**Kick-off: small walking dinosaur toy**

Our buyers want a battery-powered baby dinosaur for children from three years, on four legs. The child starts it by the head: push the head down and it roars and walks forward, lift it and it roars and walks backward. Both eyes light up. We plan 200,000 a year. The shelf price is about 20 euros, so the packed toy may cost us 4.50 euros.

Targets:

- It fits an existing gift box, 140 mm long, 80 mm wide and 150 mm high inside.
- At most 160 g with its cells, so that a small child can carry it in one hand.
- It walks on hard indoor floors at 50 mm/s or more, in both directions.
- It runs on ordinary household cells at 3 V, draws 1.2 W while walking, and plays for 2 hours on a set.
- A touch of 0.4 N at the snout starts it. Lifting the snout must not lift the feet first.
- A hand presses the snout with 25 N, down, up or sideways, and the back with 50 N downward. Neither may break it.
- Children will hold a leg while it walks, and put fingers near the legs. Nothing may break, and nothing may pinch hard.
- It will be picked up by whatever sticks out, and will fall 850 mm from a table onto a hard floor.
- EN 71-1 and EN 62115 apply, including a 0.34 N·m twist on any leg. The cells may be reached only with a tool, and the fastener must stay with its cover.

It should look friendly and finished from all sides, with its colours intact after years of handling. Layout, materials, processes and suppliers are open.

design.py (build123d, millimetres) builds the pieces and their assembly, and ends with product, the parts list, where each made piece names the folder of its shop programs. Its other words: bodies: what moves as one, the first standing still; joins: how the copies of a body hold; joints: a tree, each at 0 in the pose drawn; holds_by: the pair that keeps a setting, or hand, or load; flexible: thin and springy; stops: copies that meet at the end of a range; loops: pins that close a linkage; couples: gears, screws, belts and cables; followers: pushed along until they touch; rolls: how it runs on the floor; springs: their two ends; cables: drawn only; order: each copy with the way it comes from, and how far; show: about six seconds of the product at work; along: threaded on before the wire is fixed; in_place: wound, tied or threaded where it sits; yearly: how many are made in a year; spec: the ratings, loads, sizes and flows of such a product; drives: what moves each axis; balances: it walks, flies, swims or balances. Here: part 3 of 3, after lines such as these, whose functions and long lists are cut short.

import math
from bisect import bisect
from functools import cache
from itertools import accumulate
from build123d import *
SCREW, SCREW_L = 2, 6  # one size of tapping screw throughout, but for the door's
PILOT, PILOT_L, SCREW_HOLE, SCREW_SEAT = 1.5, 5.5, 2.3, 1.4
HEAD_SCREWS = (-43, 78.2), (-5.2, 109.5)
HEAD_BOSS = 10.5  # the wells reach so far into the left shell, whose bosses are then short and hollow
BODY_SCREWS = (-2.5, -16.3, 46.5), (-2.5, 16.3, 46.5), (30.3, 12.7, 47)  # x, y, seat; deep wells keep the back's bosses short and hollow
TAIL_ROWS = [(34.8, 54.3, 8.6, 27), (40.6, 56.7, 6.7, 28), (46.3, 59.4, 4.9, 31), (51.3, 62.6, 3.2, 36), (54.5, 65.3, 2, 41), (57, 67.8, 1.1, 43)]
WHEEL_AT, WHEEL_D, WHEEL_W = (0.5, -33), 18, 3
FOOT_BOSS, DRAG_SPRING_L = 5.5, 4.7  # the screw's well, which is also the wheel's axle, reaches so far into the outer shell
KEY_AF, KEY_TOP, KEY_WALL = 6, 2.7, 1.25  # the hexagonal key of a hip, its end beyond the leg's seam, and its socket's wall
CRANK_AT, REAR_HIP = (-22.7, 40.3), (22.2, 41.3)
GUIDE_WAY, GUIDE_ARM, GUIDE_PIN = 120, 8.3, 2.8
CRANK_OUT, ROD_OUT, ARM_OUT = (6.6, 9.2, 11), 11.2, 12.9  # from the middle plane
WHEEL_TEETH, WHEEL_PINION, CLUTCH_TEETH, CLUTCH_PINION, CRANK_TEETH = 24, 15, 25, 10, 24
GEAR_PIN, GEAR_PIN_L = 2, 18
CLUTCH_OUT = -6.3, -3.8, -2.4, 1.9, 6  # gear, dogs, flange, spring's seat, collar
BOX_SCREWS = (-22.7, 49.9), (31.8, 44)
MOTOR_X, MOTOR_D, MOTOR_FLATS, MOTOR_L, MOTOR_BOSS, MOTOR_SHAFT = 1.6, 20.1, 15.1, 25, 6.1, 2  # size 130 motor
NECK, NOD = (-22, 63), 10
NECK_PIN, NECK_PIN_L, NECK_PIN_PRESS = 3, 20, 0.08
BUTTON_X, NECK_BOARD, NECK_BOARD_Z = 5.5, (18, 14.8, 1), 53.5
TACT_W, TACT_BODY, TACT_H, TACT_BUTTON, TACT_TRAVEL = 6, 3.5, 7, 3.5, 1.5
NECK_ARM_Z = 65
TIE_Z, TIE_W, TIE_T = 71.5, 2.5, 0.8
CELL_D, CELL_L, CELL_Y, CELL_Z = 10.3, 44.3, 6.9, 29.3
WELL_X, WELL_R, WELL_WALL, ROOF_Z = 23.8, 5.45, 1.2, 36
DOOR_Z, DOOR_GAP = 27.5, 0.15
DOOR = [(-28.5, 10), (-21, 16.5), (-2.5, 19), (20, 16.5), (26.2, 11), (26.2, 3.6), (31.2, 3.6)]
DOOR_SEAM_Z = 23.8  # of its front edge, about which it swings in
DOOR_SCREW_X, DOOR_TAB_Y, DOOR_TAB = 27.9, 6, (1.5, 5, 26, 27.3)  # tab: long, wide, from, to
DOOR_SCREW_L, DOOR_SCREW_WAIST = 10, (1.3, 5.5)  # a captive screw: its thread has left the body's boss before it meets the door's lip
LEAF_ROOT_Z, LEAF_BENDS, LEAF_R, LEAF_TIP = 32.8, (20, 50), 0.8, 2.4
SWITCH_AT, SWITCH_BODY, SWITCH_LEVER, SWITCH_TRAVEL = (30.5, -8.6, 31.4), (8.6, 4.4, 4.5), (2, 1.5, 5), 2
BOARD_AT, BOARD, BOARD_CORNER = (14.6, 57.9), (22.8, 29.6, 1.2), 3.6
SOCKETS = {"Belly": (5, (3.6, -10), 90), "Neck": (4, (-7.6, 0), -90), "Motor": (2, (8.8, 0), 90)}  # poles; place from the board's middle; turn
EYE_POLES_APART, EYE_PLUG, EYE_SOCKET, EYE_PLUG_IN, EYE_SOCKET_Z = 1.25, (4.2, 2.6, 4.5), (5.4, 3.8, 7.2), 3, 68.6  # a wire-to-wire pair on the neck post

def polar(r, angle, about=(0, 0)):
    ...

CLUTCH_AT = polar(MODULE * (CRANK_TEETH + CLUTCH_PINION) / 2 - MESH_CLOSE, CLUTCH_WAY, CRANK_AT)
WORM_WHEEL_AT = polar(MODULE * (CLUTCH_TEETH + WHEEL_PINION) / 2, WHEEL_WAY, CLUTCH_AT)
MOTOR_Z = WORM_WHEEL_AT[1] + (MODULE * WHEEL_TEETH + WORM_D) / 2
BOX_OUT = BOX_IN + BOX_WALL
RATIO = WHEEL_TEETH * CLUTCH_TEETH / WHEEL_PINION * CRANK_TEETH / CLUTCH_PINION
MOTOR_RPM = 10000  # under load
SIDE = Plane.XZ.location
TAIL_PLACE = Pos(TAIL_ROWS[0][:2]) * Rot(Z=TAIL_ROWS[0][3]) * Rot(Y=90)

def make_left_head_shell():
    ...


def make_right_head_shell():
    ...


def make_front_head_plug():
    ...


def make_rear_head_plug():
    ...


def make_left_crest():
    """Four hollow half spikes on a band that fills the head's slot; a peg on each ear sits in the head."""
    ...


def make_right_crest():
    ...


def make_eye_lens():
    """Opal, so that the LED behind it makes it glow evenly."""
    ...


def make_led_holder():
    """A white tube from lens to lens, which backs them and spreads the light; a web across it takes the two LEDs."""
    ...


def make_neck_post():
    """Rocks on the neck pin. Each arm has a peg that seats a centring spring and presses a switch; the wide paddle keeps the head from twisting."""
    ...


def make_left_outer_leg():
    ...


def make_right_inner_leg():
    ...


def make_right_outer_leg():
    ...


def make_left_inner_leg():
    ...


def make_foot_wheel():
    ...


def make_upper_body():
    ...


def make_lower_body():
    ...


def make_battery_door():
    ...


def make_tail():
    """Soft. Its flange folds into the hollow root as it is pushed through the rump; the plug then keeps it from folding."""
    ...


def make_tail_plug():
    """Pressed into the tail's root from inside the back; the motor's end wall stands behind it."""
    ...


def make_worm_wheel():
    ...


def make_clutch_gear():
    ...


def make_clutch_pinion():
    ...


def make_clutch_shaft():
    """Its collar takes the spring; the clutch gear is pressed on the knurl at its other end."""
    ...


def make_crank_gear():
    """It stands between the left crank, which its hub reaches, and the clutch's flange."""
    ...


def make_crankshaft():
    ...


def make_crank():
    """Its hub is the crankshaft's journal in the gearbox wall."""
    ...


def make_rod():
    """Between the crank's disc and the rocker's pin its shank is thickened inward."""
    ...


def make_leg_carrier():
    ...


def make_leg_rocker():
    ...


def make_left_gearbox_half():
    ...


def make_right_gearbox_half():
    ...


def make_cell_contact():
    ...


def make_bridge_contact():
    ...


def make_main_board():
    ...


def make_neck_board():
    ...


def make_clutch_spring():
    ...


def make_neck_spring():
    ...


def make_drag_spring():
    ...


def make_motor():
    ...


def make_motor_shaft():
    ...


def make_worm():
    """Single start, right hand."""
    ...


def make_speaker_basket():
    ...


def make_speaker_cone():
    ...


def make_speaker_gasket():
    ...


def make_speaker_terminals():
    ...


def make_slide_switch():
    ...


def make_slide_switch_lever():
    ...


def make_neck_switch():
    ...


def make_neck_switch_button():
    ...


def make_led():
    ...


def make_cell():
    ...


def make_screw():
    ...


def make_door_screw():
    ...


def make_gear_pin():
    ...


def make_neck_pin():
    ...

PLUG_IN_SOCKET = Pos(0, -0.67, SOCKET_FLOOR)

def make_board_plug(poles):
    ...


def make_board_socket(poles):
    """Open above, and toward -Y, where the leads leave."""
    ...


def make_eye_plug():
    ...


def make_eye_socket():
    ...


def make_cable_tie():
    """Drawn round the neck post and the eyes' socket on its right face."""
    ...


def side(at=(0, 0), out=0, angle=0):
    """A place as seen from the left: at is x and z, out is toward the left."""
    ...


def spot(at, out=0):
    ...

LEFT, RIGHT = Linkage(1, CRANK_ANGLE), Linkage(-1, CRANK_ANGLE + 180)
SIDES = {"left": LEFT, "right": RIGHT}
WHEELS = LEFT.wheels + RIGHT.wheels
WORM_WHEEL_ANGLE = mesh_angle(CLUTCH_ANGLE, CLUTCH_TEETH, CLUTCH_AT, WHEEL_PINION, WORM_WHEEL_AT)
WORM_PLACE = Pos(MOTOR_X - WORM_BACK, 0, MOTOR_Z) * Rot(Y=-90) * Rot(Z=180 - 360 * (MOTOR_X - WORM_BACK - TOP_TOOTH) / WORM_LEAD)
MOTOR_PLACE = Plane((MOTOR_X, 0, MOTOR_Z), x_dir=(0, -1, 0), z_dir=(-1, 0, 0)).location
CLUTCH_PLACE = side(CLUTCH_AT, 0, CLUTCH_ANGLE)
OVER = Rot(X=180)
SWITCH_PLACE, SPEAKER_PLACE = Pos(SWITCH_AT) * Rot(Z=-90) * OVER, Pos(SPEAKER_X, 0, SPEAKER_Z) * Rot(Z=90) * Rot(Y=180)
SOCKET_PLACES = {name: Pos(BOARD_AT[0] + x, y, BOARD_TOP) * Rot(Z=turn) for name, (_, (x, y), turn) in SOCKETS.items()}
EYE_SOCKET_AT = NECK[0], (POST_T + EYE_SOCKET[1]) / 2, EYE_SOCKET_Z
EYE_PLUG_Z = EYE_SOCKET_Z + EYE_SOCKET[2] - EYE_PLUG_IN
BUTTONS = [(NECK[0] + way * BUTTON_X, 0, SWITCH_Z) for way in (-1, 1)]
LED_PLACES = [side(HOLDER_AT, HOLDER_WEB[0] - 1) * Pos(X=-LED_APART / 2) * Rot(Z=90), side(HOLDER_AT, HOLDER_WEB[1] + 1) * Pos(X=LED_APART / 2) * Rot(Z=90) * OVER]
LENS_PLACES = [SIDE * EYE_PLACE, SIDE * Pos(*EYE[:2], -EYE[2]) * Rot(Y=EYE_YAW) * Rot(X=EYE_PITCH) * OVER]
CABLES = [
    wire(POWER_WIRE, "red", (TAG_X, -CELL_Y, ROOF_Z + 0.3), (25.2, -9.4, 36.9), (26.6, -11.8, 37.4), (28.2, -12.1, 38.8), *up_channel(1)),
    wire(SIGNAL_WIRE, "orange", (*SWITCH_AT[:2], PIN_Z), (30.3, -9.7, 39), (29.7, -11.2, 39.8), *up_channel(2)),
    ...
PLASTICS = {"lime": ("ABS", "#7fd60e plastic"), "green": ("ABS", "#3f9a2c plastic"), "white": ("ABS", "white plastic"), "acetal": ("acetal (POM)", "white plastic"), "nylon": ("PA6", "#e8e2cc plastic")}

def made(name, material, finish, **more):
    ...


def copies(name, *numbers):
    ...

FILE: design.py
def put(names, way, travel, **more):
    return {"put": names if isinstance(names, list) else [names], "from": way, "travel": travel, **more}


MOULDED = {"lime": ["Left head shell", "Right head shell", "Front head plug", "Rear head plug", "Upper body", "Lower body", "Battery door"],
           "green": ["Left crest", "Right crest", "Left outer leg", "Left inner leg", "Right outer leg", "Right inner leg", "Foot wheel"],
           "white": ["LED holder", "Tail plug"],
           "acetal": ["Neck post", "Clutch gear", "Clutch pinion", "Crank", "Rod", "Leg carrier", "Leg rocker"], "nylon": ["Left gearbox half", "Right gearbox half", "Worm wheel", "Crank gear"]}
MOTOR = "small brushed DC motor 130, 3 V, 12000 rpm, with 100 nF across its brushes"
SPEAKER = "small loudspeaker 20 x 4, 32 ohm, 0.25 W"
SLIDE_SWITCH, TACT_SWITCH = "slide switch SPDT 8.6 x 4.4, lever 5, 0.5 A", "plunger detector switch 6 x 6 x 7 SMD, closes at 0.4 of 1.5 travel, 50 mA"
UP, DOWN, LEFTWARD, RIGHTWARD, AFT, FORE = [0, 0, 1], [0, 0, -1], [0, -1, 0], [0, 1, 0], [1, 0, 0], [-1, 0, 0]

# Each leg: its body's name, its number among the four and among the two of its side, its side, and the lever that carries it
LEGS = [(f"{name} {end} leg", 2 * k + n, n, name.capitalize(), f"{lever}-{k + 1}") for k, name in enumerate(SIDES) for n, end, lever in ((1, "front", "Leg carrier"), (2, "rear", "Leg rocker"))]


def leg_steps(leg, k, n, hand, lever):
    inward, outward = (RIGHTWARD, LEFTWARD) if hand == "Left" else (LEFTWARD, RIGHTWARD)
    return [*(put(name, outward, 20) for name in (f"{hand} inner leg-{n}", f"Hip screw-{k}", f"Foot wheel-{k}", f"Drag spring-{k}", f"{hand} outer leg-{n}")), put(f"Foot screw-{k}", inward, 20)]


def hinge(name, on, moves, at, out=0, **more):
    return {"name": name, "type": "hinge", "on": on, "moves": moves, "at": spot(at, out), "axis": LEFTWARD, **more}


product = {
    "name": "Walking baby dinosaur toy",
    "yearly": 200000,
    "pieces": {
        **{name: piece for plastic, names in MOULDED.items() for each in names for name, piece in made(each, *PLASTICS[plastic]).items()},
        **made("Tail", "TPE", PLASTICS["green"][1]),
        **made("Eye lens", "PC", "#efe9b4 plastic"),
        **made("Crankshaft", "free-cutting steel 11SMnPb30", "steel"),
        **made("Clutch shaft", "cold-heading steel C10C", "steel"),
        **made("Clutch spring", "spring steel", "steel"),
        **made("Neck spring", "spring steel", "steel"),
        **made("Drag spring", "spring steel", "steel"),
        **made("Cell contact", "stainless spring steel 301", "nickel", flexible=True, set=True),
        **made("Bridge contact", "stainless spring steel 301", "nickel", flexible=True, set=True),
        **made("Main board", "FR4", "green"),
        **made("Neck board", "FR4", "green"),
        "Motor": {"bought": MOTOR, "material": "steel", "finish": "zinc steel", "grams": 16.6},
        "Motor shaft": {"bought": MOTOR, "material": "steel", "finish": "steel", "grams": 0.3},
        "Worm": {"bought": "worm, module 0.5, single start, 6 x 8.8, for a 2 mm shaft", "material": "acetal (POM)", "finish": "white plastic", "grams": 0.2},
        "Speaker basket": {"bought": SPEAKER, "material": "zinc steel", "finish": "zinc steel", "grams": 2.4},
        "Speaker cone": {"bought": SPEAKER, "material": "paper or polyester film", "finish": "black", "grams": 0.08, "flexible": True},
        "Speaker gasket": {"bought": SPEAKER, "material": "grey board", "finish": "grey", "grams": 0.04},
        "Speaker terminals": {"bought": SPEAKER, "material": "epoxy board with solder pads", "finish": "green", "grams": 0.01},
        "Power switch": {"bought": SLIDE_SWITCH, "material": "steel", "finish": "zinc steel", "grams": 0.4},
        "Power switch lever": {"bought": SLIDE_SWITCH, "material": "PA6", "finish": "black plastic", "grams": 0.03},
        "Neck switch": {"bought": TACT_SWITCH, "material": "PA6", "finish": "black plastic", "grams": 0.2},
        "Neck switch button": {"bought": TACT_SWITCH, "material": "PA6", "finish": "black plastic", "grams": 0.05},
        "Cable tie": {"bought": "miniature cable tie 2.5 x 60, nylon", "material": "PA6", "finish": "white plastic", "grams": 0.1, "flexible": True},
        "Eye LED": {"bought": "LED 3"},
        "Cell": {"bought": "CELL AAA", "grams": 11.5},  # alkaline
        "Gear pin": {"bought": f"ISO2338 {GEAR_PIN}x{GEAR_PIN_L}"},
        "Neck pin": {"bought": f"ISO2338 {NECK_PIN}x{NECK_PIN_L}"},
        **{f"{place} screw": {"bought": f"TAPPING {SCREW}x{SCREW_L}"} for place in ("Head", "Foot", "Hip", "Body", "Gearbox")},
        "Door screw": {"bought": f"captive tapping screw for battery doors, {SCREW} x {DOOR_SCREW_L}, waisted to {DOOR_SCREW_WAIST[0]}", "material": "steel", "finish": "zinc steel", "grams": 0.2,
                       "threads": [{"male": True, "d": SCREW, "pitch": -0.9, "from": [0, 0, -DOOR_SCREW_WAIST[1]], "to": [0, 0, -DOOR_SCREW_L]}]},
        **{f"{name} {half}": {"bought": f"Molex Pico-EZmate {half} {series}-000{poles}, {poles} poles, 2.5 A", "material": "PA6", "finish": "white plastic", "grams": 0.03}
           for name, (poles, *_) in SOCKETS.items() for half, series in (("socket", 78171), ("plug", 78172))},
        **{f"Eye {half}": {"bought": f"wire-to-wire {half}, {EYE_POLES_APART} pitch, 2 poles, 1 A", "material": "PA6", "finish": "white plastic", "grams": 0.08} for half in ("socket", "plug")},
    },
    "bodies": {
        "body": ["Lower body-1"],
        "crank": ["Crankshaft-1", "Crank gear-1", *copies("Crank", 1, 2)],
        "clutch": ["Clutch shaft-1", "Clutch gear-1", "Clutch pinion-1", "Clutch spring-1"],  # the pinion lifts 0.5 mm and slips when a leg is held
        "worm wheel": ["Worm wheel-1"],
        "rotor": ["Motor shaft-1", "Worm-1"],
        "left rod": ["Rod-1"],
        "right rod": ["Rod-2"],
        **{leg: [f"{hand} outer leg-{n}", f"{hand} inner leg-{n}", f"Foot screw-{k}", f"Hip screw-{k}", f"Drag spring-{k}", lever] for leg, k, n, hand, lever in LEGS},
        **{leg.replace("leg", "wheel"): [f"Foot wheel-{k}"] for leg, k, *_ in LEGS},
        "head": ["Left head shell-1", "Right head shell-1", "Left crest-1", "Right crest-1", "LED holder-1", "Neck post-1", "Cable tie-1", "Eye socket-1", "Eye plug-1",
                 *copies("Eye lens", 1, 2), *copies("Eye LED", 1, 2), *copies("Head screw", 1, 2), "Front head plug-1", "Rear head plug-1"],
        "down button": ["Neck switch button-1"],
        "up button": ["Neck switch button-2"],
        "switch lever": ["Power switch lever-1"],
    },
    "joins": [
        *[[hub, "Crankshaft-1", "press"] for hub in ("Crank gear-1", "Crank-1", "Crank-2")],
        ["Clutch gear-1", "Clutch shaft-1", "press"],
        ["Worm-1", "Motor shaft-1", "press"],
        *[["Neck pin-1", f"{hand} gearbox half-1", "press"] for hand in ("Left", "Right")],
        *[[f"{hand} outer leg-{n}", f"{hand} inner leg-{n}", "press"] for leg, k, n, hand, lever in LEGS],
        ["Eye lens-1", "Left head shell-1", "glue"],
        ["Eye lens-2", "Right head shell-1", "glue"],
        *[[led, "LED holder-1", "glue"] for led in copies("Eye LED", 1, 2)],
        *[["Cable tie-1", tied, "tie"] for tied in ("Neck post-1", "Eye socket-1")],
        *[[f"{name} socket-1", "Main board-1", "solder"] for name in SOCKETS],
        *[[f"{name} plug-1", f"{name} socket-1", "snap"] for name in (*SOCKETS, "Eye")],
        *[[switch, "Neck board-1", "solder"] for switch in copies("Neck switch", 1, 2)],
        *[[contact, "Lower body-1", "stake"] for contact in ("Cell contact-1", "Cell contact-2", "Bridge contact-1")],  # by their folded tags
        ["Speaker gasket-1", "Lower body-1", "glue"],
        ["Power switch-1", "Lower body-1", "glue"],
        ["Tail-1", "Upper body-1", "snap"],
        ["Tail plug-1", "Tail-1", "press"],
        *[[f"{end} head plug-1", "Right head shell-1", "press"] for end in ("Front", "Rear")],
    ],
    "joints": [
        hinge("crank", "body", "crank", CRANK_AT),
        hinge("clutch", "body", "clutch", CLUTCH_AT),
        hinge("worm wheel", "body", "worm wheel", WORM_WHEEL_AT),
        {"name": "rotor", "type": "hinge", "on": "body", "moves": "rotor", "at": [MOTOR_X, 0, MOTOR_Z], "axis": AFT},
        *[joint for name, links in SIDES.items() for joint in (
            hinge(f"{name} front hip", "crank", f"{name} front leg", links.pin, links.hand * ARM_OUT),
            hinge(f"{name} rod", "crank", f"{name} rod", links.pin, links.hand * ROD_OUT),
            hinge(f"{name} rear hip", "body", f"{name} rear leg", REAR_HIP, links.hand * ARM_OUT))],
        *[{"name": leg.replace("leg", "wheel"), "type": "hinge", "on": leg, "moves": leg.replace("leg", "wheel"), "at": list(place.position), "axis": LEFTWARD,
           "holds_by": [f"Drag spring-{k}", f"Foot wheel-{k}"]} for (leg, k, *_), place in zip(LEGS, WHEELS)],
        hinge("nod", "body", "head", NECK, range=[-NOD, NOD]),
        *[{"name": name, "type": "slide", "on": "body", "moves": name, "at": list(at), "axis": DOWN, "range": [0, TACT_TRAVEL]} for name, at in zip(("down button", "up button"), BUTTONS)],
        {"name": "power", "type": "slide", "on": "body", "moves": "switch lever", "at": list(SWITCH_AT), "axis": LEFTWARD, "range": [0, SWITCH_TRAVEL], "holds_by": ["Power switch lever-1", "Power switch-1"]},
    ],
    "stops": [{"joint": "nod", "at": way * NOD, "between": ["Left head shell-1", "Upper body-1"]} for way in (1, -1)],
    "loops": [loop for name, links in SIDES.items() for loop in (
        {"between": ["body", f"{name} front leg"], "type": "slot", "at": spot(links.guide, links.hand * BOX_OUT), "axis": LEFTWARD, "along": spot(polar(1, GUIDE_WAY))},
        {"between": [f"{name} rod", f"{name} rear leg"], "at": spot(links.rod_end, links.hand * ROD_OUT), "axis": LEFTWARD})],
    "couples": [
        {"follows": "clutch", "drive": "crank", "ratio": -CRANK_TEETH / CLUTCH_PINION, "between": ["Clutch pinion-1", "Crank gear-1"]},
        {"follows": "worm wheel", "drive": "clutch", "ratio": -CLUTCH_TEETH / WHEEL_PINION, "between": ["Worm wheel-1", "Clutch gear-1"]},
        {"follows": "rotor", "drive": "worm wheel", "ratio": WHEEL_TEETH, "between": ["Worm-1", "Worm wheel-1"]},
    ],
    "followers": [{"joint": name, "between": [f"Neck switch button-{k}", "Neck post-1"], "toward": -1} for k, name in ((1, "down button"), (2, "up button"))],
    "springs": [{"copy": f"Neck spring-{k}", "from": ["body", [x, y, z + TACT_BODY]], "to": ["head", [x, y, NECK_ARM_Z]]} for k, (x, y, z) in enumerate(BUTTONS, 1)],
    # 0.7 mN m at 10,000 rpm through 96 to 1 at 38 %; the clutch begins to ride at the peak
    "drives": [{"joint": "crank", "by": ["Motor-1", "Motor shaft-1"], "rated": 0.025, "peak": 0.05, "speed": 6 * MOTOR_RPM / RATIO}],
    "balances": True,  # it walks
    "rolls": {"along": FORE, "wheels": [[leg.replace("leg", "wheel"), f"Foot wheel-{k}"] for leg, k, *_ in LEGS]},
    "cables": CABLES,
    "order": [
        {"group": "motor", "steps": [{"put": ["Motor-1", "Motor shaft-1"]}, put("Worm-1", FORE, 10)]},
        {"group": "clutch", "steps": [{"put": ["Clutch shaft-1"]}, put("Clutch spring-1", RIGHTWARD, 18), put("Clutch pinion-1", RIGHTWARD, 14), put("Clutch gear-1", RIGHTWARD, 8)]},
        {"group": "crankshaft", "steps": [{"put": ["Crankshaft-1"]}, put("Crank gear-1", LEFTWARD, 16)]},
        {"group": "neck", "steps": [{"put": ["Neck board-1"]}, *[put([f"Neck switch-{k}", f"Neck switch button-{k}"], UP, 10) for k in (1, 2)]]},
        {"group": "board", "steps": [{"put": ["Main board-1"]}, put([f"{name} socket-1" for name in SOCKETS], UP, 10)]},
        {"group": "gearbox", "steps": [
            {"put": ["Right gearbox half-1"]}, put("Gear pin-1", LEFTWARD, 25), put("@clutch", LEFTWARD, 25), put("Worm wheel-1", LEFTWARD, 25),
            put("@crankshaft", LEFTWARD, 25), put("Crank-2", RIGHTWARD, 20),  # the right crank centres the shaft before the box is closed
            put("@motor", LEFTWARD, 25), put("@neck", LEFTWARD, 25), put("@board", LEFTWARD, 30), put("Left gearbox half-1", LEFTWARD, 30), put(copies("Gearbox screw", 1, 2), LEFTWARD, 10),
            put("Crank-1", LEFTWARD, 20), put(copies("Neck spring", 1, 2), UP, 15), put("Neck post-1", UP, 15), put("Neck pin-1", LEFTWARD, 25),
            put("Eye socket-1", RIGHTWARD, 10), {"put": ["Cable tie-1"], "in_place": "tied"}, put(["Neck plug-1", "Motor plug-1"], UP, 10),
            *[put(f"{name}-{k}", way, 20) for k, way in ((1, LEFTWARD), (2, RIGHTWARD)) for name in ("Rod", "Leg carrier", "Leg rocker")]]},
        {"group": "back", "steps": [{"put": ["Upper body-1"]}, put("Tail-1", AFT, 10), put("Tail plug-1", spot(polar(-1, TAIL_ROWS[0][3])), 12)]},
        {"group": "eyes", "steps": [{"put": ["LED holder-1"]}, put("Eye LED-1", RIGHTWARD, 35), put("Eye LED-2", LEFTWARD, 35)]},
        *[{"group": f"{hand.lower()} head", "steps": [{"put": [f"{hand} head shell-1"]}, put(f"Eye lens-{k}", inward, 35), put(f"{hand} crest-1", inward, 12)]}
          for hand, k, inward in (("Left", 1, RIGHTWARD), ("Right", 2, LEFTWARD))],
        {"put": ["Lower body-1"]},
        put(["Cell contact-1", "Cell contact-2", "Bridge contact-1"], DOWN, 20),
        put(["Power switch-1", "Power switch lever-1"], UP, 20),
        put([f"Speaker {part}-1" for part in ("basket", "cone", "gasket", "terminals")], UP, 10),
        put("@gearbox", UP, 20),
        put("Belly plug-1", UP, 10),
        put("@back", UP, 55),
        put(copies("Body screw", 1, 2, 3), DOWN, 30),
        put(copies("Cell", 1, 2), DOWN, 20),
        put("Battery door-1", [0.6, 0, -0.8], 12, turn={"at": [DOOR[0][0], 0, DOOR_SEAM_Z], "axis": RIGHTWARD, "angle": 35}),
        put("Door screw-1", DOWN, 15),
        put("@eyes", LEFTWARD, 10),
        put("Eye plug-1", UP, 5),
        put("@left head", LEFTWARD, 35),
        put("@right head", RIGHTWARD, 45),
        put(copies("Head screw", 1, 2), RIGHTWARD, 40),
        put(["Front head plug-1", "Rear head plug-1"], RIGHTWARD, 15),
        *[each for k in (2, 0, 1, 3) for each in leg_steps(*LEGS[k])],  # of each pair the forward leg first, so that the driver passes the other
    ],
    "show": [{"move": {"nod": NOD}, "seconds": 0.4}, {"move": {"nod": 0}, "light": True, "seconds": 0.3}, {"move": {"crank": 1440, "roll": 180}, "seconds": 2.4, "steady": True},
             {"move": {"nod": -NOD}, "seconds": 0.4}, {"move": {"nod": 0}, "seconds": 0.3}, {"move": {"crank": 0, "roll": 0}, "seconds": 2.4, "steady": True}],
    "spec": {"size": [121, 72, 130], "grams": 145, "volts": 3, "watts": 1.2, "run_hours": 2, "use": "toy",
             "loads": [*[{"on": "Left head shell-1", "newtons": 25, "way": way, "at": [-56, -5, 90]} for way in (DOWN, UP, RIGHTWARD)],  # a hand on the snout
                       {"on": "Upper body-1", "newtons": 50, "way": DOWN, "at": [12, 0, 67]}]},
}

if __name__ == "__main__":
    screw, switch, button = make_screw(), make_neck_switch(), make_neck_switch_button()
    lens, led, crank, rod, carrier, rocker = make_eye_lens(), make_led(), make_crank(), make_rod(), make_leg_carrier(), make_leg_rocker()
    left_outer, left_inner, right_outer, right_inner = make_left_outer_leg(), make_left_inner_leg(), make_right_outer_leg(), make_right_inner_leg()
    wheel, drag, spring, leaf, cell = make_foot_wheel(), make_drag_spring(), make_neck_spring(), make_cell_contact(), make_cell()
    assembly = Compound(children=[
        Location() * make_lower_body(),  # Lower body-1
        Location() * make_upper_body(),  # Upper body-1
        Location() * make_battery_door(),  # Battery door-1
        SIDE * make_tail(),  # Tail-1
        SIDE * TAIL_PLACE * make_tail_plug(),  # Tail plug-1
        SIDE * make_left_head_shell(),  # Left head shell-1
        SIDE * make_right_head_shell(),  # Right head shell-1
        SIDE * make_front_head_plug(),  # Front head plug-1
        SIDE * make_rear_head_plug(),  # Rear head plug-1
        SIDE * make_left_crest(),  # Left crest-1
        SIDE * make_right_crest(),  # Right crest-1
        *[place * lens for place in LENS_PLACES],  # Eye lens
        SIDE * make_led_holder(),  # LED holder-1
        *[place * led for place in LED_PLACES],  # Eye LED
        side(NECK) * make_neck_post(),  # Neck post-1
        side(NECK, -NECK_PIN_L / 2) * make_neck_pin(),  # Neck pin-1
        Pos(NECK[0], 0, TIE_Z) * make_cable_tie(),  # Cable tie-1
        Pos(EYE_SOCKET_AT) * make_eye_socket(),  # Eye socket-1
        Pos(*EYE_SOCKET_AT[:2], EYE_PLUG_Z) * make_eye_plug(),  # Eye plug-1
        *[place * left_outer for place in LEFT.legs],  # Left outer leg
        *[place * left_inner for place in LEFT.legs],  # Left inner leg
        *[place * right_outer for place in RIGHT.legs],  # Right outer leg
        *[place * right_inner for place in RIGHT.legs],  # Right inner leg
        *[place * wheel for place in WHEELS],  # Foot wheel
        *[place * Pos(Z=-WHEEL_W / 2 - DRAG_SPRING_L) * drag for place in WHEELS],  # Drag spring
        SIDE * make_left_gearbox_half(),  # Left gearbox half-1
        SIDE * make_right_gearbox_half(),  # Right gearbox half-1
        MOTOR_PLACE * make_motor(),  # Motor-1
        MOTOR_PLACE * make_motor_shaft(),  # Motor shaft-1
        WORM_PLACE * make_worm(),  # Worm-1
        side(WORM_WHEEL_AT, 0, WORM_WHEEL_ANGLE) * make_worm_wheel(),  # Worm wheel-1
        side(WORM_WHEEL_AT, -GEAR_PIN_L / 2) * make_gear_pin(),  # Gear pin-1
        CLUTCH_PLACE * make_clutch_shaft(),  # Clutch shaft-1
        CLUTCH_PLACE * make_clutch_gear(),  # Clutch gear-1
        CLUTCH_PLACE * make_clutch_pinion(),  # Clutch pinion-1

        side(CLUTCH_AT, CLUTCH_OUT[3]) * make_clutch_spring(),  # Clutch spring-1
        LEFT.crank * make_crankshaft(),  # Crankshaft-1
        LEFT.crank * make_crank_gear(),  # Crank gear-1
        *[links.crank * crank for links in (LEFT, RIGHT)],  # Crank
        *[links.rod * rod for links in (LEFT, RIGHT)],  # Rod
        *[links.carrier * carrier for links in (LEFT, RIGHT)],  # Leg carrier
        *[links.rocker * rocker for links in (LEFT, RIGHT)],  # Leg rocker
        Pos(NECK[0], 0, NECK_BOARD_Z) * make_neck_board(),  # Neck board-1
        *[Pos(at) * switch for at in BUTTONS],  # Neck switch
        *[Pos(at) * button for at in BUTTONS],  # Neck switch button
        *[Pos(at) * Pos(Z=TACT_BODY) * spring for at in BUTTONS],  # Neck spring
        Pos(BOARD_AT[0], 0, BOARD_AT[1]) * make_main_board(),  # Main board-1
        SOCKET_PLACES["Belly"] * make_board_socket(SOCKETS["Belly"][0]),  # Belly socket-1
        SOCKET_PLACES["Neck"] * make_board_socket(SOCKETS["Neck"][0]),  # Neck socket-1
        SOCKET_PLACES["Motor"] * make_board_socket(SOCKETS["Motor"][0]),  # Motor socket-1
        SOCKET_PLACES["Belly"] * PLUG_IN_SOCKET * make_board_plug(SOCKETS["Belly"][0]),  # Belly plug-1
        SOCKET_PLACES["Neck"] * PLUG_IN_SOCKET * make_board_plug(SOCKETS["Neck"][0]),  # Neck plug-1
        SOCKET_PLACES["Motor"] * PLUG_IN_SOCKET * make_board_plug(SOCKETS["Motor"][0]),  # Motor plug-1
        SPEAKER_PLACE * make_speaker_basket(),  # Speaker basket-1
        SPEAKER_PLACE * make_speaker_cone(),  # Speaker cone-1
        SPEAKER_PLACE * make_speaker_gasket(),  # Speaker gasket-1
        SPEAKER_PLACE * make_speaker_terminals(),  # Speaker terminals-1
        SWITCH_PLACE * make_slide_switch(),  # Power switch-1
        SWITCH_PLACE * make_slide_switch_lever(),  # Power switch lever-1
        *[Plane((WELL_X, y, LEAF_ROOT_Z), x_dir=LEFTWARD, z_dir=FORE).location * leaf for y in (-CELL_Y, CELL_Y)],  # Cell contact
        Plane((-WELL_X, 0, LEAF_ROOT_Z), x_dir=RIGHTWARD, z_dir=AFT).location * make_bridge_contact(),  # Bridge contact-1
        *[Pos(0, -way * CELL_Y, CELL_Z) * Rot(Y=90 * way) * Pos(Z=-CELL_L / 2) * cell for way in (1, -1)],  # Cell
        *[side(at, HEAD_BOSS - SCREW_SEAT) * OVER * screw for at in HEAD_SCREWS],  # Head screw
        *[place * Pos(Z=SCREW_SEAT - FOOT_BOSS) * screw for place in WHEELS],  # Foot screw
        *[place * Pos(Z=KEY_TOP + SCREW_SEAT) * screw for place in LEFT.hips + RIGHT.hips],  # Hip screw
        *[Pos(at) * OVER * screw for at in BODY_SCREWS],  # Body screw
        Pos(DOOR_SCREW_X, 0, DOOR_Z - SCREW_SEAT) * OVER * make_door_screw(),  # Door screw-1
        *[side(at, BOX_OUT) * screw for at in BOX_SCREWS],  # Gearbox screw
    ])
